**Background**
Police and army bomb disposal teams need a heavy, remotely controlled tracked robot with an arm and gripper. It goes to suspect objects in streets, stairwells, trains and vehicles, so that no person has to. We build 30 a year. We are a special-vehicle maker with machining, fabrication, printing, electronics and assembly shops. Suppliers cast, forge, mould, press rubber, heat-treat and coat for us.

**Goals**
- Lift 80 kg close to the body, and 15 kg with the arm stretched straight ahead.
- Reach 1.2 m beyond the robot's foremost point, and 2.2 m above the ground.
- Grip objects up to 130 mm thick.
- Pass a 550 mm gap, yet stand firmly when the arm works to the side.
- Climb stairs and ramps of 35 degrees, and drive at 4 km/h on the level.
- Show the operator the scene from at least 1.2 m above the ground.
- Work for five hours at an average of 300 W.

**Constraints**
- Mass: 160 kg ready to work.
- Stowed in a van: 1,050 mm long, 700 mm wide and 950 mm high. Parts may come off by hand, without tools.
- Power comes from the users' BB-2590 packs: 28.8 V, 294 Wh, 112 x 62 x 127 mm.
- Users' accessories clamp to MIL-STD-1913 rails.
- Crews lift the robot by hand grips, with 900 N on each, and drag a dead one out with 1,400 N.
- It works in rain and mud, and is hosed down for decontamination.
- An emergency stop must halt all motion but leave the operator's picture on.
- Parts and assembly should cost no more than EUR 90,000 a robot. Tooling must pay back at 30 a year.

---

**What the loads ask**

The 80 kg lift is 785 N. With the forearm level it asks 785 x 0.68 = 534 Nm at the elbow, and about 635 Nm with the arm's own weight. The 15 kg at full stretch, 1.88 m from the shoulder, asks 277 Nm. The arm itself adds about 320 Nm, so the shoulder needs some 600 Nm. The robot comes out at an estimated 178 kg, or 1,746 N, and I size the running gear for that.

**Four tracked legs instead of two long tracks**

Two full-length tracks with separate flippers need two sets of belts and drives. I let four tracked flippers do both jobs. Each swings about its own drive wheel, on a wheelbase of 500 mm. With the knees lowered until the belts lie flat, the footprint is about 920 mm long. The price is a gap between the wheels, where the belt cases clear the ground by 72 mm.

On 35 degrees the slope pulls with 1.0 kN: 35 Nm a wheel if all four share it, 70 Nm on two. A 400 W motor with 25:1 and a 40:18 belt gives 56 Nm rated and 110 Nm peak, and 5 km/h on the level.

If two flippers carry the whole robot on their knees, each needs 873 x 0.225 = 196 Nm. Their size 32 strain wave units give 250 Nm rated and 484 Nm peak.

**Narrow for the gap, wide for the arm**

A fixed narrow stance would pass the gap. But the robot's weight acts on only 180 mm to the track's centre there, against 320 mm at full width, so it would tip much sooner.

Slides lose too. Two rows of packs make the hull 420 mm wide, and its underside lies below the tops of the tracks. Tracks that slide straight in stop after 70 mm a side at most, still 590 mm over the wheel nuts.

Parallelogram links of 135 mm carry each side inward and down, under the hull. A swing of 79 degrees takes the nuts from 730 to 450 mm, and leaves 24 mm between the belt cases.

Narrowing lifts about 102 kg and scrubs the tracks sideways. At friction 1 the worst moment is 0.135 x √(1,000² + 1,746²) = 272 Nm, with the links 60 degrees down. There the 9 kN screw actuator has a lever arm of 41 mm and gives 369 Nm. At the ends of the stroke its arm is about 31 mm, for some 280 Nm. Gears make the second side follow. The links bear an estimated 9.6 kN, which is 19 MPa on two 16 x 16 mm bronze bushes.

The links need a bay through the hull. A bridge above and a keel below join its halves. They lie 109 mm apart, so a 600 Nm arm moment puts 5.5 kN into each. The keel's web rises between the links to carry the shear.

**An arm that folds beside itself**

An arm in one plane cannot fold flat. I set the upper arm 35 mm left of centre, the forearm 165 mm and the hand 15 mm, so that the forearm folds beside the upper arm and the hand beside the forearm. The offset twists the forearm: 785 x 0.15 = 118 Nm, about 130 Nm with the hand's weight.

A ram at the shoulder would be cheaper, but the arm has to swing 202 degrees to work ahead and fold back. So all the arm's joints are rotary. Shoulder, elbow and wrist share one 200 W motor size with a belt and a strain wave unit.

| Axis | Needs, Nm | Rated / peak, Nm |
|---|---|---|
| Turret, 600 Nm arm across a 20 degree slope | 205 | 250 / 484 |
| Shoulder, 15 kg stretched out | 600 | 790 / 1,147 |
| Elbow, 80 kg, forearm level | 635 | 586 / 841 |
| Forearm roll, 80 kg | 130 | 140 / 229 |
| Wrist, 15 kg | 96 | 140 / 204 |
| Gripper roll, 15 kg held 350 mm off axis | 52 | 52 / 120 |
| Mast raise, 7 kg at 0.5 m | 34 | 52 / 120 |

Pan and tilt turn little more than the small camera head, and have 5 Nm each.

A crossed roller bearing of 160 x 186 mm takes the arm's tilting moment at the turret. The reducer there gives torque only, through six steel bushes on which the drum can slide. The reducers' own crossed roller bearings carry shoulder, elbow and wrist. Thin ball bearings support both roll spindles. The arm tubes are 70 mm across with 5 mm walls. At their screw holes 635 Nm makes 49 MPa, and about three times that at the holes' edges: some 150 MPa, against the 240 MPa at which 6061-T6 yields.

**Fingers that hook**

At peak each finger presses with 700 N when shut. At friction 0.5 that holds 700 N in all, less than the 785 N load. So each jaw has a notch 34 mm wide with a square face toward the tip, and a heavy load hangs there by a bar or lug. Parallel links open the jaws to 154 mm between the pads.

**Keeping mud out of the wheel shafts**

A seal on the drive wheel itself would be lost each time a flipper comes off. Instead the spigot on the flipper's reducer stays on the robot and holds bearing and shaft seal. The seal runs on a hardened stainless sleeve, and an O-ring seals that to the shaft. One hand nut then frees wheel, flipper and track. The coupling's hexagon has one blunt corner, so a flipper goes on in one position only. The hull breathes through a membrane vent.

**Made thirty at a time**

Casting patterns for so many different housings would not pay back at 30 a year. Structural pieces are milled, turned or sawn from stock, 7075-T6 where loads concentrate and 6061-T6 elsewhere. Pockets therefore have cutter radii and open toward a few set-ups. One carrier design serves both sides, and one flipper knee all four corners. Shafts, link pins and jaw links are 42CrMo4. Flat lids are laser-cut.

Hollow covers are sintered PA12 with 3 mm walls and 5 mm feet under the screws; they need no tools. The track is the exception: it needs a press mould, which 120 a year have to pay back. Two aramid bands carry its pull, bedded on cushion rubber.

**Power, wires and the stop button**

Six packs hold 1,764 Wh. Each has its own fuse and ideal diode. The stop button opens two relays in series; the drives lose power and their brakes close. Cameras, computer and radio run on a separate pair, which also carries their data.

A chopper burns up to 1 kW of braking power. Down 35 degrees that means descending below 1 m/s. The arm's wires run inside the hollow joints and tubes, with slip rings at turret and gripper.

**Assembly and service**

Each side is built with its drives, pinned to its links and slid onto the front hull. The rear hull follows, then bridge, turret and keel. Flippers come next, then the arm from the turret outward, with wires threaded before the covers go on. Packs go in last, under a latched lid. The tip idler slides 16 mm back to free a track and 12 mm out to tension it. For transport the mast pole and both antennas come out after one thumb screw each, once the antennas' SMA leads are unscrewed.

**Check against the brief**

- **80 kg close in:** to be tested. It is allowed only within 450 mm of the shoulder. With the forearm level the elbow works above its rating but below its peak, so such lifts must be short.
- **15 kg ahead:** the drives hold it. Tipping is to be tested, with the front flippers laid forward; they move the tipping line out by 0.21 m.
- **Reach:** met, about 1.5 m beyond the flippers and 2.46 m up.
- **Grip:** met, 154 mm.
- **Gap:** met, 468 mm with the arm straight ahead, where the wrist's cover stands out furthest. The hull then lies over the tracks, so the flippers must stay low; with their belts flat on the ground they clear it by only about 6 mm.
- **Work to the side:** missed when narrow, though no figure was set. I estimate tipping at about 14 kg at full reach and full width. When narrow, the stretched arm's own 320 Nm is about enough to tip the robot with an empty gripper. The controller must limit load and reach by turret angle, width and slope, and refuse to narrow beyond those limits, which have to be worked out.
- **35 degrees:** torque suffices, though on two wheels only in short spells above their rating. Grip, balance and stair edges in the gap between the wheels are to be tested.
- **Speed:** met, 5 km/h.
- **View:** met, 1.47 m.
- **Five hours:** met with sound packs, 1,764 / 300 = 5.9 h. Below 85% of their capacity they hold less than the 1,500 Wh needed, so aged packs must be replaced.
- **Mass:** missed, an estimated 178 kg against 160 kg. Will the buyer take 178 kg? That puts 873 N on each of two grips, so near their 900 N that the first robot must be weighed. If the buyer refuses, arm and running gear must be designed lighter: hull, belt cases and arm housings weigh only some 33 kg by my estimate, with walls down to 4 mm already, so milling them thinner can't save 18 kg.
- **Stowed size:** estimated at 930 x 605 x 830 mm; to be tested.
- **Packs and rails:** met. The bays take six packs of 112 x 62 x 127 mm, and the rails have the standard's 21.2 mm width and 5.23 mm slots every 10.01 mm.
- **Grips:** strong enough, with 64 MPa in the middle of the bar against a yield of 240 MPa. A camera there would leave less than 90 mm of free bar in front of it. So the cameras stand toward the rear posts, 32 mm above the bars, and leave 127 mm; further back they would crowd the stop button. The hold for a gloved hand is to be tested.
- **Towing:** missed by the eyes, and on ground that grips well. The pull bends the M8 eye: 1,400 x 18 / 10 = 2.5 kN in its thread. DIN 580 rates it at 1.4 kN along its shank and at most 1 kN from the side, so the eyes and their threads must grow to M12. A dead robot's brakes are shut, so its tracks skid, and 1,400 N moves it only where friction is below 0.8. So the track brakes alone must open from a spare pack at the crew's end of the tow line, through a lead laid beside it, once the line is taut and nobody stands by the robot; the lead's way to the four brakes has to be worked out, and what drag then remains has to be measured.
- **Rain, mud and hose:** to be tested.
- **Stop:** met by the circuit on the level, missed on a descent or while the arm lowers a load. Then the drives feed power back, which could hold the brakes open. Each brake needs a supply wire of its own, through a relay that the stop button opens; trunks and slip rings must find room for it.
- **Cost:** not costed, nor is the track mould's payback; both need suppliers' prices. Shared motors and reducers, milled plate and printed covers serve it.

The fit of the width shafts' hexagons and the wrist drive's heat also need watching in test.

The model below has neither the brakes' own wires nor the tow lead nor the larger towing eyes yet, and of the tipping limits only a note of a load chart without limits for width or slope. To do next:
1. Rewire the brakes, fit the larger towing eyes, and try stop and tow on a slope, and the stop also while the arm lowers a load.
2. Calculate and program the tipping limits.
3. Try the grips with gloves.
4. Settle the mass with the buyer.
5. Cost the robot and the track's mould.

It can't be released before all five are done.

design.py (build123d, millimetres) builds the pieces and their assembly, and ends with product, the parts list, where each made piece names the folder of its shop programs. Its other words: bodies: what moves as one, the first standing still; joins: how the copies of a body hold; joints: a tree, each at 0 in the pose drawn; loops: pins that close a linkage; couples: gears, screws, belts and cables; rolls: how it runs on the floor; order: each copy with the way it comes from, and how far; show: about six seconds of the product at work; along: threaded on before the wire is fixed; yearly: how many are made in a year; spec: the ratings, loads, sizes and flows of such a product; drives: what moves each axis; tools: tool points with their payload; harnesses: wires and cables with their ends, holds and runs, cut to length. Part 1 of 6:

FILE: design.py
"""Tracked bomb disposal robot: four flippers, variable width, a seven-axis arm and a camera mast."""

import contextlib
import functools
import math
from collections import defaultdict, namedtuple

from build123d import *


# The hull's frame: x to the rear, y to the right, z up from the axles at full width.

# ---------------------------------------------------------------- pose, degrees
SLOPE = 10
UPPER_ARM_RISE, FOREARM_RISE, HAND_DROP, GRIPPER_ROLL = 54, 41, 14, 145
MAST_LEAN, HEAD_DROP = 4, 40

# ---------------------------------------------------------------- standard parts
# Screws are of class 10.9 and go in with threadlocker, which also seals the through holes. Fixed lids and covers are bedded on flange sealant.
PITCH = {3: 0.5, 4: 0.7, 5: 0.8, 6: 1.0, 8: 1.25, 10: 1.5, 12: 1.5, 20: 1.5}  # M12 x 1.5 and M20 x 1.5 are the glands' threads, EN 60423
CLEARANCE = {3: 3.4, 4: 4.5, 5: 5.5, 6: 6.6, 8: 9}
COUNTERBORE = {3: 6.5, 4: 8, 5: 10, 6: 11, 8: 14}
CAP_HEAD = {3: 5.5, 4: 7, 5: 8.5, 6: 10, 8: 13}  # ISO 4762
BUTTON_HEAD = {3: 5.7, 4: 7.6, 5: 9.5, 6: 10.5}  # ISO 7380
HEX_KEY = {3: 2.5, 4: 3, 5: 4, 6: 5, 8: 6}
TAPPING_PILOT = 2.3
SLIP, PRESS, BOND = 0.04, 0.04, 0.2  # on the diameter: play of a slip fit, interference, glue gap
SEAT_FIT, JOURNAL_FIT = 0.01, 0.01  # interference of a bearing in its housing (M7) and on its shaft (k6)
DOWEL_FIT, KEY_FIT = 0.02, 0.03  # holes for pressed dowels (S7) and keyways in shafts (P9) are so much under size
LEAD_IN, NIP, BEARING_FLOAT = 0.5, 0.2, 1  # a clamp on a bearing's ring stands off its seat by the nip; a floating seat has so much room along its axis
Bearing = namedtuple("Bearing", "bore d width split")
IDLER_BEARING, WHEEL_BEARING, HAND_BEARING = Bearing(12, 28, 8, 17.1), Bearing(25, 47, 12, 32), Bearing(70, 90, 10, 78)
FOREARM_BEARING, SLEW_BEARING = Bearing(75, 95, 10, 83), Bearing(160, 186, 13, 173)
KEY_W, KEY_H, KEY_L, KEY_SUNK, KEYWAY_TOP = 8, 7, 22, 4, 15.8  # DIN 6885 A for a 25 mm shaft
CIRCLIP_T, CIRCLIP_GROOVE_D, CIRCLIP_GROOVE_W, CIRCLIP_LAND = 1.75, 49.5, 1.85, 6  # DIN 472 for a 47 mm bore
SHAFT_SEAL_BORE, SHAFT_SEAL_D, SHAFT_SEAL_W, SHAFT_SEAL_FIT, LIP_SQUEEZE = 32, 45, 7, 0.2, 0.4  # DIN 3760 AS, in an H8 seat
SEAL_LEAD_IN, SEAL_LEAD_ANGLE = 2, 30  # on the edges that a shaft seal passes
O_RING_CORD, O_RING_GROOVE_D, O_RING_GROOVE_W = 1.5, 27.3, 2  # for a static O-ring 25 x 1.5 on a shaft
KNURLED_D, KNURLED_H, DOG_D, DOG_L = 24, 5, 4, 3  # DIN 653 M6
PILOT_H, PILOT_DEEP, DOWEL_L, DOWEL_SUNK, DOWEL_ROOM = 3, 4, 14, 8, 7  # a bolted flange is centred by a pilot and clocked by a dowel
Gland = namedtuple("Gland", "thread across high bore")
GLAND, LEAD_GLAND, TRUNK_GLAND, GLAND_THREAD = Gland(12, 15, 22, 6.5), Gland(12, 15, 22, 4), Gland(20, 24, 24, 13), 8

# ---------------------------------------------------------------- drives
Reducer = namedtuple("Reducer", "flange thick circle screw body deep output top out_circle out_screw bore count pilot")
SIZE_25 = Reducer(107, 12, 96, 5, 84, 28, 80, 19, 62, 6, 30, 6, 50)
SIZE_32 = Reducer(138, 14, 125, 6, 110, 32, 104, 22, 84, 8, 30, 6, 60)
SIZE_40 = Reducer(160, 16, 147, 6, 132, 38, 126, 24, 86, 8, 30, 12, 74)
SIZE_45 = Reducer(180, 17, 164, 8, 150, 41, 142, 25, 104, 8, 30, 12, 80)
INPUT_D, INPUT_BORE, SLEEVE_D, OUTPUT_THREAD = 45, 36, 34, 17
BODY_PROUD = 7  # a reducer's body stands so far out of the deck that carries its motor
Motor = namedtuple("Motor", "square wide thick circle screw d length shaft reach")
JOINT_MOTOR = Motor(60, 60, 6, 70, 4, 56, 74, 12, 23)
ARM_MOTOR = JOINT_MOTOR._replace(wide=73)  # its screws stand beside the belt, where a driver reaches them
TRACK_MOTOR = Motor(70, 70, 8, 82, 5, 66, 105, 16, 50)
MOTOR_PILOT = 30
JOINT_MOTOR_HOLE, TRACK_MOTOR_HOLE, BELT_TAKE_UP = 42, 50, 1.5  # a motor comes out with its pulley on, and slides each way in its slots to tension its belt
Actuator = namedtuple("Actuator", "flange thick circle screw count body deep output top out_circle out_screw bore out_count pilot")
ROLL = Actuator(90, 10, 82, 4, 6, 74, 64, 62, 16, 46, 5, 18, 6, 32)
TWIST = Actuator(90, 32, 82, 4, 12, 74, 64, 66, 38, 50, 6, 18, 6, 32)
AIM = Actuator(60, 6, 52, 3, 4, 44, 40, 38, 10, 28, 3, 12, 4, 21)
Stage = namedtuple("Stage", "pitch small large width belt start cord groove")  # start: from the motor's face
JOINT_STAGE = Stage(5, 24, 48, 14, 9, 9, 0.57, 3.2)  # HTD 5M
TRACK_STAGE = Stage(8, 18, 40, 24, 20, 26, 0.69, 5.2)  # HTD 8M
BELT_LENGTH = {"Flipper": 625, "Wheel": 664, "Turret": 470, "Shoulder": 430, "Elbow": 410, "Wrist": 360}
SLIP_RING_D, SLIP_RING_L, SLIP_RING_FLANGE, SLIP_RING_CIRCLE, SLIP_RING_STUB = 22, 30, 46, 39, 5

# ---------------------------------------------------------------- running gear
WHEELBASE, TRACK_Y = 500, 320
WHEEL_R, WHEEL_W, RIM_T, RING_W, RING_FLANGE, SPOKE_T = 137, 70, 11, 22, 7, 11
SPOKES, SPOKE_W, SPOKE_OFFSET, WHEEL_HUB_R = 7, 15, 40, 60
RUNGS, RUNG_W, RING_SCREWS = 24, 10, 8
CAP_D, CAP_T = 112, 10
DETENT_CIRCLE, DETENT_D, DETENT_L = 80, 6, 7
KNEE, LEG, KNEE_BEND = 225, 285, 75
KNEE_SWING = (-68, 120)  # below the horizontal: from folded over the pod to tucked under it, with the cleats clear of it
IDLER_R, IDLER_DISH, LEG_T = 55, 27, 30
IDLER_WEB, IDLER_FILLET = 6, 2
TRACK_W, TRACK_T, CLEATS, CLEAT_H, LUG_W, LUG_H = 80, 8, 41, 7, 22, 8
CORD_W, CORD_T, CORD_Z, CORD_BED = 15, 1.5, 20, 2  # the bed is the cushion of rubber between the cords and the wheels
STUB, TIP_STUB, SOCKET_FLOOR, LEG_ROD_D, SET_SCREW_AT, STUB_BELOW, STUB_ABOVE, TENSION_Y = 62, 72, 24, 24, 37, 20, 42, 30
CROSS_PIN_D, KNEE_PIN, TIP_PIN, TIP_NOSE_D, TIP_NOSE_L = 8, 46, 62, 29, 14  # the pins' places count from their idlers
TENSION_TRAVEL = (-16, 12)  # slid back, the tip idler gives 27 mm of slack, of which the lugs need 20 to pass over it; slid out, it takes up 21 mm, 1.4% of the track
GUIDE_SCREW_AT, TENSION_ROD, TENSION_THREAD, NUT_H = 120, 190, 16, 6.8
KNEE_HALF, SKID_SCREWS = 52, [(0, 140), (0, 161)]
HUB_R, HUB_T = 95, 15
COUPLING_FLATS, COUPLING_T, COUPLING_D, COUPLING_END, THRUST_T, END_FLOAT = 96, 7, 58, 68, 1.5, 0.3
KNEE_SCREWS = [(x, side * y) for x, y in ((150, 36), (172, 41)) for side in (-1, 1)]

# A carrier's frame: x along it, y up, z outward from its outer wall.
CARRIER_Y, CARRIER_R, CARRIER_DEEP, CARRIER_WALL = 245, 80, 76, 12
WELL_W, WELL_H, WELL_FOOT, WELL_WAIST, WELL_DEEP, MOTOR_DECK = 150, 138, 68, -44, 25, 8  # the well narrows below its waist, as the pod cover does
TRACK_MOTOR_X, FLIPPER_MOTOR_X = 38.2, 31.5
CARRIER_LID_T, THIN_WALL, CARRIER_BLANKS = 3, 4, (-6, -55)
DOWEL_FLOAT = 0.5  # the lid's second dowel stands in a slot, with so much room each way
TRACK_Z = TRACK_Y - CARRIER_Y
WHEEL_FACE = TRACK_Z + WHEEL_W / 2
HUB_BEARING_Z, WHEEL_SHOULDER, SHAFT_END, WHEEL_KEY_Z, PULLEY_KEY_Z = 42, 73, 96, 82, -63
SEAL_SLEEVE_L, SPIGOT_LIP = 12, 3
SEAL_SLEEVE_Z = HUB_BEARING_Z + WHEEL_BEARING.width
SHAFT_SEAL_Z = SEAL_SLEEVE_Z + SPIGOT_LIP
HUB_END = WHEEL_SHOULDER - END_FLOAT - THRUST_T
POD_HALF, POD_FOOT, POD_WAIST, POD_DEEP, COVER_WALL, COVER_FOOT = 86, 70, -18, 113, 3, 5
POD_SCREWS = [(side * x, y) for x, y in ((40, 74.5), (80.5, -14), (58, -74.5)) for side in (-1, 1)]
POD_GLAND_Z = -13

# ---------------------------------------------------------------- width mechanism
LINK, LINK_DROP, LINK_SWING = 135, 15, 79
GEAR_MODULE, GEAR_TEETH, GEAR_BOSS, GEAR_W, GEAR_HUB, BACKLASH, HEX = 2.5, 25, 4, 20, 28, 0.2, 19
OUTER_PIVOT, INNER_PIVOT = (145, 146), (GEAR_MODULE * GEAR_TEETH / 2, 130)  # y, z
BAY, BULKHEAD, SEAT_DEEP = 62, 14, 12
KEEL_T, KEEL_SUNK, KEEL_HALF, KEEL_WEB, GUARD_SCREWS = 16, 8, 84, 16, [(52, -76), (52, 76)]
WEB_SCREWS = [(x, 0) for x in (-33, -16, 1, 18)]  # through the bridge, under the spine cover
KEEL_SCREWS = [(end * (BAY + BULKHEAD / 2), y) for end in (-1, 1) for y in (-46, -16, 16, 46)]
HULL_DOWELS = [(end * (BAY + BULKHEAD / 2), y) for end in (-1, 1) for y in (-30, 30)]  # in keel and bridge
OUTER_LINK_HALF, INNER_LINK_HALF, LINK_TOP, LINK_ROOF, LINK_NOSE_R, LINK_SLANT = 60, 41, 35, 6, 21, 55
LINK_PLATE_L, LINK_PLATE_T, LINK_PLATE_AT = 70, 2, 34
LINK_PLATE_SCREWS = [(u, v) for u in (-28, 28) for v in (-50, 50)]
PIN_D, BUSH_D, BUSH_L, BUSH_FLANGE, GEAR_BUSH_D = 16, 20, 16, 1.5, 32
# The width drive: a linear actuator in the front hull pulls on a lever that shares the left outer link's shaft. z counts forward from the middle of the link bay.
DRIVE_HEX, DRIVE_STUB_D, STUB_BUSH_D, LINK_WASHER_D, LINK_WASHER_BORE, END_WASHER_D, END_WASHER_T = 22, 20, 24, 44, 26, 28, 3
LEVER, LEVER_TURN, LEVER_Z, LEVER_T, LEVER_EYE_R, LEVER_HUB, LEVER_JOURNAL = 41, -42, 101, 15, 12, 38, 32  # it is turned so far from its link
LEVER_BUSH_D, LEVER_BUSH_L, LEVER_SEAL, LEVER_LAND, LAND_BOTTOM = 36, 20, 2.5, 86, 118
ANCHOR, EYE_D, TANG_R, TANG_T, CLEVIS_W, FORK_PIN_L, FORK_PLAY = (90, 134), 12, 13, 16, 28, 40, 0.3  # y, z in the hull
ANCHOR_T, ANCHOR_SCREWS, ANCHOR_DOWELS = 8, [(x, y) for x in (-25, 5) for y in (-26, 26)], [(-10, -26), (-10, 26)]
RAM_BOX, RAM_HALF, RAM_D, RAM_L, RAM_ROD_D, RAM_MOTOR_X, RAM_MOTOR_D, RAM_MOTOR_L = (17, 63), 23.5, 40, 160, 20, 44, 56, 123
SADDLE_HALF, SADDLE_T, SADDLE_BACK, HOOD_FRONT, HOOD_TOP, LUG_IN, LUG_OUT = 74.5, 8, -66, 100, 102, 43, 60
SADDLE_SCREWS = [(z, x) for z in (-57, POD_GLAND_Z) for x in (-30, 30)]
SADDLE_RIB_TOP, SADDLE_RIB_KNEE, SADDLE_RIB_END = 96, -30, -2

# ---------------------------------------------------------------- hull
HULL_HALF, HULL_BOTTOM, DECK, DECK_T, FLOOR_T, SHEET, BELLY_T = 210, 90, 187, 8, 5, 3, 2
HULL_FRONT, SHOULDER_X, WING_X, HULL_REAR = -370, -290, -190, 424
NOSE_HALF, SHOULDER_HALF, NOSE_TIP, NOSE_BOTTOM, NOSE_BROW, NOSE_WALL = 70, 195, -435, 110, 160, 5
BRIDGE_HALF, BRIDGE_T, LID_FRONT = 112, 8, 125
TOP = DECK + BRIDGE_T
SILL_W, GASKET_W, GASKET_T, GASKET_GAP, FOAM_W, FOAM_T, FOAM_PITCH = 8, 5, 3, 2.2, 30, 26, 75  # foam as cut
LID_RIB, LID_RIB_WALL, LID_RIB_L, LID_RIBS = 15, 2, 270, [(155, 0, 90), (395, 0, -90), (275, 155, 0), (275, -155, 180)]  # x, y, angle
SEAM, TAIL_SEAM, HULL_BLANKS = 1, 385, [(178, 69), (166, 69)]  # z, x
RIM = TOP - SHEET - GASKET_GAP
WALL_X = BAY + BULKHEAD
BRIDGE_FRONT_SCREWS = [(-BAY - BULKHEAD / 2, side * y) for y in (62, 102) for side in (-1, 1)]
BRIDGE_REAR_SCREWS = [(BAY + BULKHEAD / 2, side * y) for y in (62, 108, 170) for side in (-1, 1)]
BELLY_SCREWS = [(x, side * y) for x, y in ((-69, 125), (-323.5, 137), (-365, 52)) for side in (-1, 1)]
NOSE_SCREWS, NOSE_LEAD_HOLE = [(y, z) for y in (-52, 52) for z in (122, 150)], (28, 136)
HANDLE_FRONT, HANDLE_REAR, HANDLE_TOP, HANDLE_T, HANDLE_BAR = -175, 98, 243, 24, 13
HANDLE_Y, HANDLE_FEET, HANDLE_SEAT = 192, (-152, 85), 37
SIDE_CAMERA_X, SIDE_CAMERA_Z, SIDE_CAMERA_SCREWS = 22, 275, [(0, -10), (0, 10)]  # toward the bar's rear end, and high enough for a hand in front
DRIVE_CAMERA_SCREWS = [(0, -22), (0, 22)]
FRONT_CAMERA_X, REAR_CAMERA_X, REAR_CAMERA_Z = -418, 345, 50
DECK_LAMP, DECK_LAMP_SCREWS = (-240, 160), [(-18, 0), (18, 0)]
STOP_BUTTON, DECK_GLAND, DECK_PORT, TETHER_SOCKET, BAY_GLAND, CONDUIT = (102, -150), (102, 40), (92, -68), (102, 0), (85, 171), (45, 171)
MAIN_SWITCH = (102, 150)
CONDUIT_D = 12
VENT, VENT_THREAD, VENT_FLATS, VENT_H = (0, 175), 12, 16, 6  # y, z in the rear wall of the link bay, under the bridge
LATCH_X, LATCH_Y, LATCH_Z, LATCH_NOTCH = 391, 200, 162, 50
LATCH_SCREWS, CATCH_SCREWS, CATCH_H = [(-13, -6), (13, -6)], [(-18, 0), (18, 0)], 16
CATCH_Y, CATCH_SLOT, KEEPER_AT = 179, (-8.2, 8.2, 12, 16.4), (110, 100)
SPINE_FRONT, SPINE_REAR, SPINE_HALF, SPINE_TOP = -140, 30, 45, 266
SPINE_DECK_SCREWS, SPINE_BRIDGE_SCREWS, TURRET_LEAD_HOLE = [(-120, -51), (-120, 51)], [(10, -51), (10, 51)], (-106, 37)
FRONT_EYES, REAR_EYE = [(-346, -98), (-346, 98)], (409, 0)
PACK_W, PACK_L, PACK_H = 112, 127, 62  # BB-2590
PACK_X, PACK_Y, PACK_Z, PACK_PITCH, PACK_SOCKET, PLUG_L = 247.5, 56, 106, 112.5, 25, 12
CRADLE_SCREWS = [(x, y) for x in (-112, 112) for y in (24, 104)]
COMPUTER_AT, COMPUTER_SCREWS = (-168, -140), [(x, y) for x in (-36, 36) for y in (-32, 32)]
COMPUTER_HALF, COMPUTER_SMA, SMA_D, SMA_L = 45, (18, -19), 9, 6  # the socket's place is x, z on the right side
PATCH_AT, PATCH_W, PATCH_H, COAX_D, COAX_HOLE = (-8, -24), 30, 8, 2.8, (TURRET_LEAD_HOLE[0], -TURRET_LEAD_HOLE[1])  # the satellite antenna, under the spine cover
CHOPPER_AT, CHOPPER_SCREWS, CHOPPER_H = (376, 0), [(0, -38), (0, 38)], 34

# ---------------------------------------------------------------- boards
BOARD_T = 1.6
BUS_BOARD, BUS_HOLES = (70, 44), [(x, y) for x in (-31.5, 31.5) for y in (-18, 18)]
POD_BOARD, POD_HOLES, POD_BOARD_AT = (144, 48), [(x, y) for x in (-68, 68) for y in (-20, 18)], (0, -28)
POWER_BOARD, POWER_HOLES = (244, 100), [*[(x, y) for x in (-117, -62, 12, 117) for y in (-45, 45)], (117, -17)]
POD_PEGS = [(3, [(-8, 4.8), (8, 4.8)])]
POWER_PEGS = [(3, [(-25.1, -43.2), (-46.9, -43.2), *[(x, y) for x in (-96, -80) for y in (-39.2, 39.2)]]), (2.4, [(-72, -26), (-72, 26)])]
POWER_BOARD_X, HULL_BOARD_AT, TURRET_BOARD_AT, ELBOW_BOARD_AT, HAND_BOARD_AT, MAST_BOARD_AT = 208, (-162, 135), (0, 0), (-14, 0), (0, -38), (84, 0)
SHORT_SPACER, MIDDLE_SPACER, LONG_SPACER = 8, 25, 80
TIE_MOUNTS = [(-100, 72, 110), (-165, 84, 110), (-228, 91, 55), (-290, 110, 50)]  # x, y, angle
PACK_INLETS = (28, 59, 90)
GROMMET_D, GROMMET_BORE, GROMMET_L, GROMMET_SQUEEZE, LEAD_HOLE, LEAD_BORE = 24, 8.5, 8, 0.8, 9, 4.8
CABLE_BRIDGE_T, CABLE_BRIDGE_POSTS, CABLE_TIES, YOKE_TIE = 2, [(-38.5, -12), (-38.5, 12)], (-54, 10), 60

# ---------------------------------------------------------------- arm
TURRET_X, TURRET_D, RING_TOP, DRUM_TOP, RING_CIRCLE, DRUM_RECESS = -250, 215, 212, 254, 186, 10
SLEW_Z, SLEW_SPIGOT_TOP, SLEW_LAND, SLEW_INNER_CIRCLE, SLEW_OUTER_CIRCLE, SLEW_SCREW_COUNT = 216, 225, 8, 148, 196, 8
SLEW_TOP, SKIRT_BORE = SLEW_Z + SLEW_BEARING.width, TURRET_D - 2 * THIN_WALL
FOOT_GASKET_T, FOOT_GASKET_BED = 2, 1.4
DRIVE_BUSH_D, DRIVE_BUSH_L, DRUM_PLUG_T = 15, 8, 2
SHOULDER_Z, HEAD_R, HEAD_ROOM, HEAD_NEAR, HEAD_FAR, HEAD_PLATE_T, HEAD_FLOOR = 378, 75, 70, 8, 70, 8, 12
SHOULDER_AHEAD, NECK_HALF, NECK_FLOOR, FOOT_HALF, FOOT_NEAR, FOOT_T = 15, 55, -100, 94, -40, 13
FOOT_SCREWS = [(x, y) for x in (-84, 84) for y in (-22, 38)]
FOOT_DOWELS, ARM_PLUG_Y, ARM_PLUG_SCREWS, PLUG_SLOT, SOCKET_ROOM = [(-78, 8), (78, 8)], 53, [(-14, 0), (14, 0)], 18, 12
HEAD_GLAND, FOOT_BLANKS = (-86, 30), [(DRUM_TOP - SHOULDER_Z + FOOT_T / 2, z) for z in (-6, 22)]
UPPER_ARM, FOREARM, UPPER_ARM_Y, FOREARM_Y, HAND_Y = 660, 680, -35, -165, -15
TUBE_D, TUBE_WALL, SPIGOT_L, COLLAR_D, COLLAR_L, CABLE_WAY = 70, 5, 50, 82, 16, 20
SPIGOT_D, SPIGOT_BORE = TUBE_D - 2 * TUBE_WALL - BOND, 50
CROSS_SCREWS = range(30, 360, 60)
# A joint housing's frame: z = 0 on the deck under the blue cover, +z toward the output, x toward the tube.
Joint = namedtuple("Joint", "name reducer r length half thick tube_z cover_r cover_length cover_half cover_deep cover_rim")
SHOULDER = Joint("Shoulder", SIZE_45, 93, 185, 55, 80, 40, 87, 184, 54, 42, 9)
ELBOW = Joint("Elbow", SIZE_40, 84, 170, 49, 92, 40, 81, 168, 47, 45, 5)
WRIST = Joint("Wrist", SIZE_25, 60, 150, 52, 80, 36, 59, 148, 50, 42, 0)
ELBOW_BLANKS, ELBOW_BLANK_Z, ELBOW_REST, ELBOW_SOCKET = (78, 135, 165, 195), 24, 122, (-75, 18)  # degrees; degrees and z
GRAB_AT, GRAB_Z, GRAB_SCREWS, FLANK_BLANK_AT = 100, 78, [(-42, 0), (42, 0)], 85
WRIST_DRUM, END_WALL, WRIST_PORTS = 96, 5, [(z, 128) for z in (14, 58)]  # z, x
ROOT_R, ROOT_T, ROOT_ROOM, ROOT_FACE, ROOT_HALF, SPOOL_FLOOR, ELBOW_LID_T = 59, 96, 52, 62, 46, 10, 5
ROLL_HOUSING_L, ROLL_FLOOR, ROLL_CIRCLE, ROLL_PILOT, ROLL_BORE, ROLL_LEAD = 88, 8, 56, 32, GROMMET_D, (0, 28)
FOREARM_COLLAR_D, FOREARM_COLLAR, COLLAR_LIP = 102, (140, 242), 5
FOREARM_FLANGE_D, FOREARM_FLANGE, FOREARM_CIRCLE, FOREARM_TUBE_START = 104, 253, 92, 260
TWIST_FACE = ROOT_FACE + ROLL_HOUSING_L + TWIST.top
SHOE_AT, SHOE_SCREWS, SHOE_FOOT, SHOE_TOP, SHOE_SUNK = (355, 465), (-11, 11), 24, 52, 6
RAIL_W, RAIL_H, RAIL_SLOT, RAIL_SLOT_DEEP, RAIL_PITCH = 21.2, 12, 5.23, 3, 10.01  # MIL-STD-1913
Rail = namedtuple("Rail", "start length screws")
FOREARM_RAIL, WRIST_RAIL, HAND_RAIL = Rail(205, 360, (248, 540, 555)), Rail(580, 50, (595, 615)), Rail(60, 220, (175, 265))
RAIL_BED = (294, 454)
BLOCK_REAR, BLOCK_FACE, BLOCK_HALF, BLOCK_BELOW, BLOCK_ROOM, BLOCK_WALL, HAND_CAP_DEEP = -50, 55, 52, 88, 47, 12, 50
HAND_CAP_SCREWS = [(y, z) for y in (-46.5, 46.5) for z in (-66, 0)]
HAND_LID_D, HAND_LID_CIRCLE = 96, 86
BARREL_D, BARREL_END, BARREL_RING_D, BARREL_SCREWS_AT, BARREL_SCREWS = 97, 300, 108, 72, range(45, 360, 90)
SPINDLE_END, SPINDLE_FLOOR, GRIPPER_BASE_D = 313, 213, 92
GRIPPER_SCREWS = [(y, z) for y in (-22, 22) for z in (-34.5, 34.5)]

# ---------------------------------------------------------------- gripper: x along the hand from the wrist, z along the pins
BASE_END, JAW_MOUNT, FORK_START, FORK_END, GRIPPER_HALF, CHEEK_OUT, FORK_HALF = 323, 355, 365, 426, 27, 20, 12.5
CRANK_PIVOT, ROCKER_OFFSET, JAW_LINK, JAW_LEVER, LEVER_ANGLE, JAW_SHUT, JAW_OPEN = (415, 26), (-12, 20), 80, 16, -109, -12, 49
JAW_LINK_T, JAW_LINK_R, JAW_PLAY, DOWEL_D, DOWEL_RUN = 6, 7, 0.2, 6, 6.05
FINGER_T, FINGER_L, FINGER_FACE, PAD_L, PAD_T = 12, 97, 6.3, 22, 3
JAW_W, JAW_START, NOTCH_W, NOTCH_DEEP, CAMERA_LEAD = 24, 12, 34, 8, (334, 44)
CROSSHEAD_BACK, CROSSHEAD_FRONT = 20, 9
JAW_DRIVE_D, JAW_DRIVE_L, JAW_ROD_D, JAW_DRIVE_SCREWS = 40, 105, 14, [(y, z) for y in (-13, 13) for z in (-7.5, 7.5)]
GRIPPER_CAMERA_X, GRIPPER_CAMERA_SCREWS = 356, [(0, -35), (0, 35)]

# ---------------------------------------------------------------- mast: x up the pole from its foot, y to the rear
MAST_AHEAD, MAST_FOOT_R, MAST_FOOT_L, MAST_FOOT_T, MAST_FLOOR, MAST_COVER_L, MAST_COVER_DEEP = 15, 46, 172, 72, 7, 136, 16
MAST_COVER_SCREWS = [(x, y) for x in (14, 126) for y in (-41, 41)]
POLE_D, POLE_WALL, POLE_START, POLE_END, POLE_SCREWS = 36, 3, 132, 755, (155, 738)
POLE_PLAY, MAST_SOCKET_D, MAST_SOCKET_L, MAST_PLUG_D, MAST_PLUG_L = 0.1, 24, 8, 18, 14
SLEEVE_START, SLEEVE_END, PAN_START, PAN_TOP, TILT_AT = 505, 640, 720, 828, 945
SLEEVE_LUG_H, SLEEVE_PORT, PAN_D, PAN_BLANK = 32, (40, -10), 72, (270, 800)  # the last in degrees and x
MAST_GLAND, RADIO_LEAD = (56, 112), (56, 82)  # z, x
RADIO_X, RADIO_DEEP, RADIO_SCREWS, RADIO_SOCKET = (30, 130), 66, (50, 115), (22, 16)
ANTENNA_Y, ANTENNA_APART, ANTENNA_D, ANTENNA_FOOT, ANTENNA_L, HOLDER_T = 136, 52, 20, 30, 480, 6
ANTENNA_SCREW_AT, ANTENNA_BOSS, INSERT_D, INSERT_L = 118, 24, 8, 12
YOKE_IN, YOKE_OUT, YOKE_FLOOR, YOKE_BASE = 54, 76, 6, 26
YOKE_COVER_SCREWS = [(z, side * x) for z, x in ((-68, 33), (140, 19)) for side in (-1, 1)]
HEAD_L, HEAD_H, HEAD_LEFT = 116, 106, -50
MAST_CAMERA_SCREWS = [(y - 3, z) for y in (-31, 31) for z in (-41, 41)]

CUT = Mode.SUBTRACT
ORIGIN = [(0, 0)]


# ================================================================ places worked out from the sizes
def sin(angle):
    return math.sin(math.radians(angle))


def cos(angle):
    return math.cos(math.radians(angle))


def polar(radius, angle, centre=(0, 0)):
    return centre[0] + radius * cos(angle), centre[1] + radius * sin(angle)


def bolt_circle(diameter, count=6, start=30):
    return [polar(diameter / 2, start + 360 * k / count) for k in range(count)]


def shifted(points, by):
    return [(x + by[0], y + by[1]) for x, y in points]


def both_sides(point):
    return [(point[0], -point[1]), point]


def pitch_radius(stage, teeth):
    return stage.pitch * teeth / (2 * math.pi)


def centres(name, stage=JOINT_STAGE):
    """The distance between the pulleys of a stock belt."""
    small, large = pitch_radius(stage, stage.small), pitch_radius(stage, stage.large)
    free = (BELT_LENGTH[name] - math.pi * (small + large)) / 4
    return free + math.sqrt(free**2 - (large - small) ** 2 / 2)


def motor_screws(motor):
    return [(x, y + math.copysign((motor.wide - motor.square) / 2, y)) for x, y in bolt_circle(motor.circle, 4, 45)]


def output_screws(unit):
    return bolt_circle(unit.out_circle, unit.count) if isinstance(unit, Reducer) else bolt_circle(unit.out_circle, unit.out_count, 180 / unit.out_count)


def output_dowel(unit):
    """Half way between the first two screws of a reducer's or an actuator's output."""
    return [polar(unit.out_circle / 2, 30 + 180 / len(output_screws(unit)))]


def spans(wheels):
    """For a belt that runs anticlockwise round (centre, radius) pairs: the outward normal of the span that leaves each."""
    return [math.degrees(math.atan2(b[1] - a[1], b[0] - a[0]) - math.acos((ra - rb) / math.dist(a, b))) for (a, ra), (b, rb) in zip(wheels, wheels[1:] + wheels[:1])]


TIP = polar(LEG, KNEE_BEND, (KNEE, 0))
TRACK_WHEELS = [((KNEE, 0), IDLER_R), (TIP, IDLER_R), ((0, 0), WHEEL_R)]
LEG_FRAME = Pos(KNEE, 0) * Rot(0, 0, KNEE_BEND)
REAR_AXLE_Z = KNEE * sin(KNEE_BEND) + IDLER_R + TRACK_T + CLEAT_H
FRONT_KNEE_DROP = math.degrees(math.asin(sin(KNEE_BEND) - WHEELBASE * sin(SLOPE) / KNEE))
TRACK_MOTOR_Y = math.sqrt(centres("Wheel", TRACK_STAGE) ** 2 - (WHEELBASE / 2 - TRACK_MOTOR_X) ** 2)
FLIPPER_MOTOR_Y = -math.sqrt(centres("Flipper") ** 2 - (WHEELBASE / 2 - FLIPPER_MOTOR_X) ** 2)
AXLES = [(-WHEELBASE / 2, 0), (WHEELBASE / 2, 0)]
SEAL_TAPER = 2 * SEAL_LEAD_IN * sin(SEAL_LEAD_ANGLE) / cos(SEAL_LEAD_ANGLE)  # on the diameter
LID_RIM = CARRIER_R - CARRIER_WALL / 2
CARRIER_LID_SCREWS = [(end * x, side * y) for x, y in ((70, LID_RIM), (200, LID_RIM), polar(LID_RIM, 40, AXLES[1])) for end in (-1, 1) for side in (-1, 1)]
CARRIER_LID_DOWELS = [(end * (WHEELBASE / 2 + LID_RIM), 0) for end in (-1, 1)]
LINK_END = polar(LINK, -LINK_DROP)
OUTER_EYE, INNER_EYE = [(z + LINK_END[1], y + LINK_END[0] - CARRIER_Y) for y, z in (OUTER_PIVOT, INNER_PIVOT)]  # y, z on the saddle
LINK_FACE = Plane((*polar(LINK_PLATE_AT, 180 - LINK_SLANT, polar(LINK_NOSE_R, 90 - LINK_SLANT, LINK_END)), 0), (*polar(1, -LINK_SLANT), 0), (*polar(1, 90 - LINK_SLANT), 0))
LEVER_EYE, ANCHOR_EYE = polar(LEVER, LEVER_TURN - LINK_DROP), (-ANCHOR[0] - OUTER_PIVOT[0], ANCHOR[1] - OUTER_PIVOT[1])  # outward and up from the left outer link's pivot
RAM_SPAN, RAM_TILT = math.dist(ANCHOR_EYE, LEVER_EYE), math.degrees(math.atan2(LEVER_EYE[1] - ANCHOR_EYE[1], LEVER_EYE[0] - ANCHOR_EYE[0]))
RAM_STROKE = RAM_SPAN - math.dist(ANCHOR_EYE, polar(LEVER, LEVER_TURN - LINK_DROP - LINK_SWING))
ANCHOR_FACE = Plane((-WALL_X, *ANCHOR), (0, -cos(RAM_TILT), sin(RAM_TILT)), (-1, 0, 0))
LINK_SET_SCREW = (OUTER_LINK_HALF - BUSH_L / 2, 0)
HEAD_PLATE_SCREWS = [polar(HEAD_R - 6.5, angle) for angle in (-28, 135, 180)] + [(x - SHOULDER_AHEAD, y) for x in (-47, 47) for y in (-66, -94)]
ELBOW_LID_SCREWS = bolt_circle(ROOT_R + ROOT_ROOM)
FOREARM_SCREWS = bolt_circle(FOREARM_CIRCLE, 12, 15)
SLEW_INNER_SCREWS, SLEW_OUTER_SCREWS = [bolt_circle(circle, SLEW_SCREW_COUNT, 0) for circle in (SLEW_INNER_CIRCLE, SLEW_OUTER_CIRCLE)]
DRIVE_BUSHES = bolt_circle(SIZE_32.out_circle, 6, 0)
ELBOW_BOARD_HOLES = shifted([(y, x) for x, y in BUS_HOLES], ELBOW_BOARD_AT)
LEVER_PIN = polar(JAW_LEVER, JAW_SHUT + LEVER_ANGLE, CRANK_PIVOT)
JAW_STROKE = polar(JAW_LEVER, JAW_OPEN + LEVER_ANGLE, CRANK_PIVOT)[0] - LEVER_PIN[0]
ROCKER_PIVOT = shifted([CRANK_PIVOT], ROCKER_OFFSET)[0]


def seat_z(joint):
    return joint.reducer.deep - BODY_PROUD


def output_z(joint):
    return seat_z(joint) + joint.reducer.top


HEAD_BOSS = UPPER_ARM_Y - SHOULDER.tube_z + output_z(SHOULDER)
ELBOW_SPOOL_L = UPPER_ARM_Y - FOREARM_Y + ELBOW.tube_z - output_z(ELBOW) - ROOT_T / 2
WRIST_SPOOL_L = HAND_Y - FOREARM_Y + WRIST.tube_z - output_z(WRIST) - BLOCK_BELOW
TILT_RISE = TILT_AT - PAN_TOP - AIM.top


def cleat_places():
    """Point on the track's inner face and outward normal of each cleat, evenly spaced along the cords."""
    normals, stretches, cords = spans(TRACK_WHEELS), [], CORD_BED + CORD_T / 2
    for k, (centre, r) in enumerate(TRACK_WHEELS):
        following, r_following = TRACK_WHEELS[(k + 1) % 3]
        wrap = math.radians((normals[k] - normals[k - 1]) % 360) * (r + cords)
        stretches.append((wrap, math.dist(polar(r, normals[k], centre), polar(r_following, normals[k], following))))
    length = sum(map(sum, stretches))
    first = math.radians(FRONT_KNEE_DROP - 90 - normals[-1]) * (IDLER_R + cords)
    places = []
    for n in range(CLEATS):
        run, k = (first + n * length / CLEATS) % length, 0
        while run > sum(stretches[k]):
            run, k = run - sum(stretches[k]), k + 1
        (centre, r), wrap = TRACK_WHEELS[k], stretches[k][0]
        normal = normals[k - 1] + math.degrees(min(run, wrap) / (r + cords))
        places.append((polar(max(run - wrap, 0), normal + 90, polar(r, normal, centre)), normal))
    return places


# ================================================================ features
Bore = namedtuple("Bore", "kind at way d depth through")
_bores, _profiles = [], []


def piece(function):
    """Builds a piece once, and hands its turned profiles and its table of drilled, reamed and tapped holes on with it."""

    @functools.cache
    @functools.wraps(function)
    def build(*sizes):
        _bores.clear()
        _profiles.clear()
        part = function(*sizes)
        part.bores, part.profiles = list(_bores), list(_profiles)
        return part

    return build


def level(z):
    return Plane.XY.offset(z)


def radial(angle):
    """For cross holes in a round piece along z: x runs along the piece, z outward."""
    return Plane((0, 0, 0), (0, 0, 1), (cos(angle), sin(angle), 0))


def rounds(points, d, start, end, plane=Plane.XY, mode=Mode.ADD):
    """Round bosses, or with CUT round pockets, between two heights over a plane."""
    with BuildSketch(plane.offset(start)) as circles:
        with Locations(*points):
            Circle(d / 2)
    extrude(circles.sketch, end - start, dir=plane.z_dir, mode=mode)


def pad(face, start, end, plane=Plane.XY, mode=Mode.ADD):
    """Extrudes an outline between two heights over a plane."""
    extrude(plane.offset(start) * face, end - start, dir=plane.z_dir, mode=mode)


def pocket(face, start, end, plane=Plane.XY):
    pad(face, start, end, plane, CUT)


def drill(points, d, start, end, plane=Plane.XY, through=True, kind="drill"):
    rounds(points, d, start, end, plane, CUT)
    way = plane.z_dir * math.copysign(1, end - start)
    _bores.extend(Bore(kind, plane.from_local_coords((x, y, start)), way, d, abs(end - start), through) for x, y in points)


def ream(points, d, start, end, plane=Plane.XY, through=True):
    drill(points, d, start, end, plane, through, "ream")


def tap(points, size, start, end, plane=Plane.XY, through=False):
    """Threads at their major diameter; a blind one is drilled three pitches deeper."""
    drill(points, size, start, end, plane, through, "tap")
    if not through:
        rounds(points, size - PITCH[size], end, end + math.copysign(3 * PITCH[size], end - start), plane, CUT)


def screw_holes(points, size, start, end, plane=Plane.XY, sunk=0):
    drill(points, CLEARANCE[size], start, end, plane)
    if sunk:
        drill(points, COUNTERBORE[size], start, start + math.copysign(sunk, end - start), plane, False, "counterbore")


def outline(*corners):
    """A flat face through corners (x, y), or (x, y, radius) where they are rounded."""
    ends = []
    for before, corner, after in zip(corners[-1:] + corners[:-1], corners, corners[1:] + corners[:1]):
        here, radius = Vector(corner[:2]), sum(corner[2:])
        back, on = (Vector(before[:2]) - here).normalized(), (Vector(after[:2]) - here).normalized()
        half = back.get_angle(on) / 2
        run = radius * cos(half) / sin(half)
        ends.append([here + back * run, here + (back + on).normalized() * (radius / sin(half) - radius), here + on * run] if radius else [here])
    edges = [Edge.make_three_point_arc(*arc) for arc in ends if len(arc) == 3]
    edges += [Edge.make_line(a[-1], b[0]) for a, b in zip(ends, ends[1:] + ends[:1]) if (a[-1] - b[0]).length > 1e-6]
    face = Face(Wire(edges))
    return face if face.normal_at().Z > 0 else -face


def box(x0, x1, y0, y1, radius=0):
    return outline((x0, y0, radius), (x1, y0, radius), (x1, y1, radius), (x0, y1, radius))


def symmetric(*corners):
    """An outline from its half on one side of the x axis."""
    return outline(*corners, *[(x, -y, *radius) for x, y, *radius in reversed(corners)])


def wrapped(wheels, grow=0):
    """The face inside a belt that runs anticlockwise round (centre, radius) pairs."""
    normals, edges = spans(wheels), []
    for k, (centre, r) in enumerate(wheels):
        following, r_following = wheels[(k + 1) % len(wheels)]
        wrap = (normals[k] - normals[k - 1]) % 360
        edges.append(Edge.make_three_point_arc(*[polar(r + grow, normals[k - 1] + wrap * share, centre) for share in (0, 0.5, 1)]))
        edges.append(Edge.make_line(polar(r + grow, normals[k], centre), polar(r_following + grow, normals[k], following)))
    return Face(Wire(edges))


def bossed(face, screws, bolts=()):
    """A room's outline less a boss at each screw in its wall, with corners for the cutter."""
    with BuildSketch() as room:
        add(face)
        for place in (*screws, *bolts):
            with Locations(place):
                Circle(9 if place in bolts else 5.5, mode=CUT)
        offset(amount=-10.5)
        offset(amount=10.5)
    return room.sketch


def teardrop(radius, length, half, corner):
    return [((0, 0), radius), ((length - corner, corner - half), corner), ((length - corner, half - corner), corner)]


def turned(*corners, mode=Mode.ADD):
    """Revolves a profile about z: corners (diameter, z), or (diameter, z, chamfer)."""
    points = []
    for before, corner, after in zip(corners[-1:] + corners[:-1], corners, corners[1:] + corners[:1]):
        here = Vector(corner[0] / 2, corner[1])
        points += [here + (Vector(d / 2, z) - here).normalized() * corner[2] for d, z, *_ in (before, after)] if corner[2:] else [here]
    _profiles.append([(p.X, p.Y) for p in points])
    revolve(Plane.XZ * outline(*_profiles[-1]), Axis.Z, mode=mode)


def tube(d, bore, start, end):
    turned((bore, start), (d, start), (d, end), (bore, end))


def annulus(d, bore):
    return Face(Wire.make_circle(d / 2), [Wire.make_circle(bore / 2)])


def hexagon(across, turn=0):
    return outline(*bolt_circle(across / cos(30), 6, turn))


def screw_wells(outside, points, deep):
    """Wells for the M4 screws of a printed cover that stands on z = 0 and is so deep."""
    for x, y in points:
        add(Solid.make_cylinder(7, abs(deep), Plane((x, y, min(deep, 0)))) & outside)
    for x, y in points:
        rim = outside.faces().sort_by(Axis.Z)[-(deep < 0)].outer_wire()
        away = (rim.closest_points((x, y, 0))[0] - Vector(x, y)).normalized() * 10
        pocket(wrapped([((x, y), 4.25), ((x + away.X, y + away.Y), 4.25)]), math.copysign(COVER_FOOT, deep), deep)
    screw_holes(points, 4, 0, math.copysign(COVER_FOOT, deep))


# ================================================================ hull
def front_plan(inset=0, radius=0):
    """The front hull from above; with an inset, the room inside it."""
    rear = -WALL_X if inset else -BAY
    return symmetric((rear, HULL_HALF - inset, radius), (WING_X + inset / 2, HULL_HALF - inset, radius), (WING_X - 15 + inset / 2, SHOULDER_HALF - inset, 12),
                     (SHOULDER_X + inset / 2, SHOULDER_HALF - inset, 16), (HULL_FRONT + inset, NOSE_HALF + 8 - inset / 2, 16))


def link_seats(face, drive_seat, drive_deep):
    """In a wall of the link bay: seats for the width drive's bush, the right outer link's pin and the gears' bushes, and the conduit's hole."""
    left_outer, left_inner = [(-y, z) for y, z in (OUTER_PIVOT, INNER_PIVOT)]
    for places, d, deep in (([left_outer], drive_seat, drive_deep), ([OUTER_PIVOT], PIN_D, SEAT_DEEP), ([left_inner, INNER_PIVOT], GEAR_BUSH_D, SEAT_DEEP)):
        rounds(places, d, face, face + math.copysign(deep, face), Plane.YZ, CUT)
    drill([CONDUIT], CONDUIT_D + BOND, face, math.copysign(WALL_X, face), Plane.YZ)


def keel_and_bridge_holes(end, bottom):
    """In a wall of the link bay: the keel's threads, and the holes for the dowels of keel and bridge."""
    dowels = [p for p in HULL_DOWELS if p[0] * end > 0]
    tap([p for p in KEEL_SCREWS if p[0] * end > 0], 6, bottom, HULL_BOTTOM + 14)
    ream(dowels, DOWEL_RUN, bottom, HULL_BOTTOM + DOWEL_SUNK + 1, through=False)
    ream(dowels, DOWEL_RUN, DECK, DECK - DOWEL_ROOM, through=False)

@piece
def make_front_hull():
    wall, rim, ceiling = 10.5, HULL_BOTTOM + BELLY_T, DECK - DECK_T
    with BuildPart() as hull:
        pad(front_plan(), rim, DECK)
        pocket(bossed(front_plan(THIN_WALL, 12), BELLY_SCREWS, FRONT_EYES), rim, LAND_BOTTOM)
        with BuildSketch() as room:  # with a land for the width lever and one for the nose's gland
            add(front_plan(THIN_WALL, 12))
            add(box(-LEVER_LAND, -BAY, -OUTER_PIVOT[0] - 30, -OUTER_PIVOT[0] + 30, 3), mode=CUT)
            add(box(HULL_FRONT, HULL_FRONT + GLAND_THREAD, NOSE_LEAD_HOLE[0] - 14, BELLY_SCREWS[-1][1], 3), mode=CUT)
        pocket(bossed(room.sketch, BELLY_SCREWS, FRONT_EYES), LAND_BOTTOM, ceiling)
        rounds([(TURRET_X, 0)], SIZE_32.body + 10, ceiling, DECK, mode=CUT)
        screw_holes(shifted(bolt_circle(RING_CIRCLE), (TURRET_X, 0)), 8, DECK, ceiling)
        tap(both_sides((HANDLE_FEET[0], HANDLE_Y)), 8, DECK, ceiling, through=True)
        motor = (TURRET_X + centres("Turret"), 0)
        rounds([motor], JOINT_MOTOR_HOLE, ceiling, DECK, mode=CUT)
        tap(shifted(motor_screws(JOINT_MOTOR), motor) + SPINE_DECK_SCREWS, 4, DECK, ceiling, through=True)
        tap(shifted(BUS_HOLES, HULL_BOARD_AT), 3, DECK, ceiling, through=True)
        screw_holes(shifted(COMPUTER_SCREWS, COMPUTER_AT) + [p for lamp in both_sides(DECK_LAMP) for p in shifted(DECK_LAMP_SCREWS, lamp)], 4, DECK, ceiling)
        drill([TURRET_LEAD_HOLE, COAX_HOLE, *both_sides(DECK_LAMP)], LEAD_HOLE, DECK, ceiling)
        link_seats(-BAY, LEVER_BUSH_D, LEVER_LAND - BAY)
        tap(BRIDGE_FRONT_SCREWS, 6, DECK, DECK - 14)
        tap(BELLY_SCREWS, 4, rim, rim + 10)
        keel_and_bridge_holes(-1, rim)
        tap(FRONT_EYES, 8, rim, rim + 13)
        ream(ANCHOR_DOWELS, DOWEL_D - DOWEL_FIT, -BULKHEAD, 0, ANCHOR_FACE)
        tap(ANCHOR_SCREWS, 8, -BULKHEAD, 0, ANCHOR_FACE, True)
        tap(NOSE_SCREWS, 5, HULL_FRONT, HULL_FRONT + wall, Plane.YZ, True)
        tap([NOSE_LEAD_HOLE], LEAD_GLAND.thread, HULL_FRONT, HULL_FRONT + GLAND_THREAD, Plane.YZ, True)
    return hull.part


@piece
def make_rear_hull():
    rim, floor, post_y, post_x = RIM, HULL_BOTTOM + FLOOR_T, LATCH_Y - 6, LATCH_X - 35
    with BuildPart() as hull:
        pad(symmetric((BAY, HULL_HALF - SEAM), (LID_FRONT - 4, HULL_HALF - SEAM, 11), (LID_FRONT, HULL_HALF), (TAIL_SEAM, HULL_HALF), (TAIL_SEAM + 4, HULL_HALF - SEAM, 11),
                      (HULL_REAR, HULL_HALF - SEAM, 4)), HULL_BOTTOM, rim)
        pocket(box(BAY, LID_FRONT + SILL_W, -HULL_HALF, HULL_HALF), DECK, rim)
        inside = HULL_HALF - THIN_WALL
        pocket(symmetric((WALL_X, inside, 11), (post_x - 20, inside, 12), (post_x, post_y, 12), (HULL_REAR - THIN_WALL, post_y, 11)), floor, rim)
        for side in (-1, 1):
            pocket(box(LATCH_X - LATCH_NOTCH / 2, LATCH_X + LATCH_NOTCH / 2, side * LATCH_Y, side * (HULL_HALF + 10), 6.5), LATCH_Z - 17, rim)
            tap([(LATCH_Z + z, LATCH_X + x) for x, z in LATCH_SCREWS], 4, side * LATCH_Y, side * post_y, Plane.ZX, True)
            tap([(PACK_X + x, side * (PACK_Y + y)) for x, y in CRADLE_SCREWS], 4, HULL_BOTTOM, floor, through=True)
            tap([(side * BAY_GLAND[0], BAY_GLAND[1])], TRUNK_GLAND.thread, BAY, WALL_X, Plane.YZ, True)
            tap(HULL_BLANKS, 5, side * (HULL_HALF - SEAM), side * (HULL_HALF - SEAM - 9), Plane.ZX)
            pocket(box(PACK_X - 102, post_x - 22, side * (PACK_Y + 6), side * (inside - 6), 11), HULL_BOTTOM + SHEET, floor)
        link_seats(BAY, STUB_BUSH_D, SEAT_DEEP)
        tap([VENT], VENT_THREAD, BAY, WALL_X, Plane.YZ, True)
        tap(BRIDGE_REAR_SCREWS, 6, DECK, DECK - 14)
        keel_and_bridge_holes(1, HULL_BOTTOM)
        screw_holes(shifted(CHOPPER_SCREWS, CHOPPER_AT), 4, HULL_BOTTOM, floor)
        tap(shifted(POWER_HOLES, (POWER_BOARD_X, 0)), 3, HULL_BOTTOM, floor, through=True)
        screw_holes(shifted(DRIVE_CAMERA_SCREWS, (REAR_CAMERA_X, 0)), 5, HULL_BOTTOM, floor)
        screw_holes([REAR_EYE], 8, HULL_BOTTOM, floor)
        drill([(REAR_CAMERA_X, 0)], LEAD_HOLE, HULL_BOTTOM, floor)
    return hull.part


@piece
def make_belly_plate():
    with BuildPart() as plate:
        pad(front_plan(), 0, BELLY_T)
        screw_holes(BELLY_SCREWS, 4, BELLY_T, 0)
        screw_holes([p for p in KEEL_SCREWS + HULL_DOWELS if p[0] < 0], 6, BELLY_T, 0)
        screw_holes(FRONT_EYES, 8, BELLY_T, 0)
    return plate.part


@piece
def make_keel():
    """It ties the hulls together under the link bay; its web rises between the inner links to the bridge, and carries the shear from hull to hull."""
    waist, half = INNER_LINK_HALF + 1, KEEL_WEB / 2
    with BuildPart() as keel:
        pad(symmetric((WALL_X, KEEL_HALF - 26, 4), (BAY, KEEL_HALF, 4), (waist + 3, KEEL_HALF, 4), (waist + 3, half, 6.5),
                      (-waist - 3, half, 6.5), (-waist - 3, KEEL_HALF, 4), (-BAY, KEEL_HALF, 4), (-WALL_X, KEEL_HALF - 26, 4)), HULL_BOTTOM - KEEL_T, HULL_BOTTOM)
        pad(box(-INNER_LINK_HALF, INNER_LINK_HALF, -half, half), HULL_BOTTOM, DECK)
        tap(WEB_SCREWS, 6, DECK, DECK - 14)
        screw_holes(KEEL_SCREWS, 6, HULL_BOTTOM - KEEL_T, HULL_BOTTOM, sunk=KEEL_SUNK)
        ream(HULL_DOWELS, DOWEL_D - DOWEL_FIT, HULL_BOTTOM - KEEL_T, HULL_BOTTOM)
        tap([(end * x, y) for end in (-1, 1) for x, y in GUARD_SCREWS], 4, HULL_BOTTOM - KEEL_T, HULL_BOTTOM, through=True)
        drill([(end * GUARD_SCREWS[0][0], 0) for end in (-1, 1)], 5, HULL_BOTTOM - KEEL_T, HULL_BOTTOM)  # drains
    return keel.part


@piece
def make_bridge():
    with BuildPart() as bridge:
        pad(symmetric((-WALL_X + 1, BRIDGE_HALF, 4), (BAY, BRIDGE_HALF, 4), (BAY, HULL_HALF), (LID_FRONT + SILL_W - 0.2, HULL_HALF)), 0, BRIDGE_T)
        pocket(box(LID_FRONT, HULL_REAR, -HULL_HALF, HULL_HALF), RIM - DECK, BRIDGE_T)  # a sill for the lid's gasket
        pocket(box(-2 * WALL_X, 2 - WALL_X, -32, 32, 3.2), 0, BRIDGE_T)  # room for the turret's motor to tension its belt
        screw_holes(BRIDGE_FRONT_SCREWS + BRIDGE_REAR_SCREWS + WEB_SCREWS, 6, BRIDGE_T, 0)
        tap(both_sides((HANDLE_FEET[1], HANDLE_Y)), 8, BRIDGE_T, 0, through=True)
        screw_holes([(x + v, y + u) for x, y in both_sides(KEEPER_AT) for u, v in CATCH_SCREWS], 4, BRIDGE_T, 0)
        tap(SPINE_BRIDGE_SCREWS, 4, BRIDGE_T, 0, through=True)
        tap([*both_sides(DECK_GLAND), DECK_PORT, TETHER_SOCKET], 12, BRIDGE_T, 0, through=True)
        ream(HULL_DOWELS, DOWEL_D - DOWEL_FIT, BRIDGE_T, 0)
        drill([STOP_BUTTON, MAIN_SWITCH], 16.2, BRIDGE_T, 0)  # IEC 60947-5-1 panel holes
    return bridge.part


def lid_outline(inset=0):
    near, far, edge, notch = LATCH_X - LATCH_NOTCH / 2 - inset, LATCH_X + LATCH_NOTCH / 2, HULL_HALF - inset, LATCH_Y - 0.5 - inset
    tail = [(HULL_REAR - inset, notch, 4)] if inset else [(far, notch, 6), (far, edge, 2), (HULL_REAR, edge, 4)]
    return symmetric((LID_FRONT + 0.5 + inset, edge, 2), (near, edge, 2), (near, notch, 6), *tail)


@piece
def make_battery_lid():
    with BuildPart() as lid:
        pad(lid_outline(), 0, SHEET)
        screw_holes([p for catch in both_sides((LATCH_X, CATCH_Y)) for p in shifted(CATCH_SCREWS, catch)], 4, SHEET, 0)
    return lid.part


@piece
def make_lid_gasket():
    with BuildPart() as gasket:
        pad(lid_outline(), 0, GASKET_T)
        pocket(lid_outline(GASKET_W), 0, GASKET_T)
    return gasket.part


@piece
def make_lid_catch():
    """Under the hook of a latch at the lid's rear; over the lid's edge at its front."""
    with BuildPart() as catch:
        pad(box(-29, 29, -7, LATCH_Y - CATCH_Y - 0.5, 3), 0, CATCH_H)
        pocket(box(*CATCH_SLOT, 2.2), CATCH_H - 3, CATCH_H)
        tap(CATCH_SCREWS, 4, 0, 11)
    return catch.part


@piece
def make_battery_pad():
    """One on each pack; the lid squeezes it by 2 mm."""
    with BuildPart() as foam:
        pad(box(-FOAM_W / 2, FOAM_W / 2, -FOAM_T / 2, FOAM_T / 2), -FOAM_W / 2, FOAM_W / 2, Plane.YZ)
    return foam.part


@piece
def make_lid_rib():
    """Four, bonded under the lid, keep it flat on its gasket."""
    with BuildPart() as rib:
        pad(outline((0, 0), (LID_RIB, 0), (LID_RIB, LID_RIB_WALL), (LID_RIB_WALL, LID_RIB_WALL), (LID_RIB_WALL, LID_RIB), (0, LID_RIB)), -LID_RIB_L / 2, LID_RIB_L / 2, Plane.YZ)
    return rib.part


@piece
def make_battery_cradle():
    bed, half, fence = PACK_Z - HULL_BOTTOM - FLOOR_T, PACK_PITCH + PACK_W / 2 + 0.4, 14
    with BuildPart() as cradle:
        pad(box(-half - 2.3, half + 2.3, -3.5, PACK_L + 3.5, 6), 0, bed + fence)
        pocket(box(-half, half, -0.4, PACK_L + 0.4), bed, bed + fence)
        with BuildSketch():
            with Locations((0, PACK_L / 2)):
                with GridLocations(PACK_PITCH, 0, 3, 1):
                    RectangleRounded(70, 56, 8)
        extrude(amount=bed, mode=CUT)
        screw_holes(CRADLE_SCREWS, 4, bed, 0, sunk=6)
    return cradle.part


@piece
def make_handle():
    front, rear, under = -125, 66, HANDLE_TOP - HANDLE_BAR
    with BuildPart() as handle:
        pad(outline((HANDLE_FRONT, DECK), (front, DECK), (front, under, 11), (rear, under, 11), (rear, TOP), (HANDLE_REAR + 6, TOP),
                    (HANDLE_REAR, HANDLE_TOP, 12), (HANDLE_FRONT + 4, HANDLE_TOP, 12)), -HANDLE_T / 2, HANDLE_T / 2)
        drill([(front - 11, DECK + rise) for rise in (13, 33)], 10, HANDLE_T / 2, -HANDLE_T / 2)
        for x, foot in zip(HANDLE_FEET, (DECK, TOP)):
            screw_holes([(0, x)], 8, HANDLE_TOP, foot, Plane.ZX, HANDLE_TOP - foot - HANDLE_SEAT)
        screw_holes(shifted(SIDE_CAMERA_SCREWS, (0, SIDE_CAMERA_X)), 5, HANDLE_TOP, under, Plane.ZX)
    return handle.part


@piece
def make_camera_saddle():
    rise = SIDE_CAMERA_Z - HANDLE_TOP
    with BuildPart() as saddle:
        pad(box(-18, 18, -20, 20, 3), -rise - 18, 0)
        pocket(box(-HANDLE_T / 2 - 0.3, HANDLE_T / 2 + 0.3, -20, 20), -rise - 18, -rise)
        screw_holes(SIDE_CAMERA_SCREWS, 5, 0, -rise)
    return saddle.part


@piece
def make_camera_hanger():
    high = HULL_BOTTOM - REAR_CAMERA_Z
    with BuildPart() as hanger:
        pad(box(-14, 14, -31, 31, 8), 0, high)
        pad(box(-24, 24, -42, 42, 6), 0, 8)
        pad(box(-24, 24, -42, 42, 6), high - 8, high)
        screw_holes(DRIVE_CAMERA_SCREWS, 5, high, 0)
        drill(ORIGIN, 14, high, 0)
    return hanger.part


@piece
def make_nose():
    """The camera's screws run in columns, so that no rain gets past them into the room for its plug; a slot in the floor drains that room behind the camera."""
    floor, roof, columns = NOSE_BOTTOM + NOSE_WALL, NOSE_BROW - NOSE_WALL, shifted(DRIVE_CAMERA_SCREWS, (FRONT_CAMERA_X, 0))
    with BuildPart() as nose:
        pad(outline((HULL_FRONT, NOSE_BOTTOM), (HULL_FRONT, DECK), (NOSE_TIP, NOSE_BROW, 5), (NOSE_TIP, NOSE_BOTTOM, 3)), -NOSE_HALF, NOSE_HALF, Plane.XZ)
        pocket(box(HULL_FRONT, NOSE_TIP + NOSE_WALL, floor, roof), -42, 42, Plane.XZ)
        rounds(columns, 14, floor, roof)
        screw_holes(NOSE_SCREWS, 5, NOSE_TIP, HULL_FRONT, Plane.YZ, sunk=HULL_FRONT - NOSE_TIP - 7)
        screw_holes(columns, 5, DECK, NOSE_BOTTOM, sunk=DECK - roof)
        pocket(wrapped([((FRONT_CAMERA_X, 0), 10), ((HULL_FRONT - 6, 0), 3)]), NOSE_BOTTOM, floor)
    return nose.part
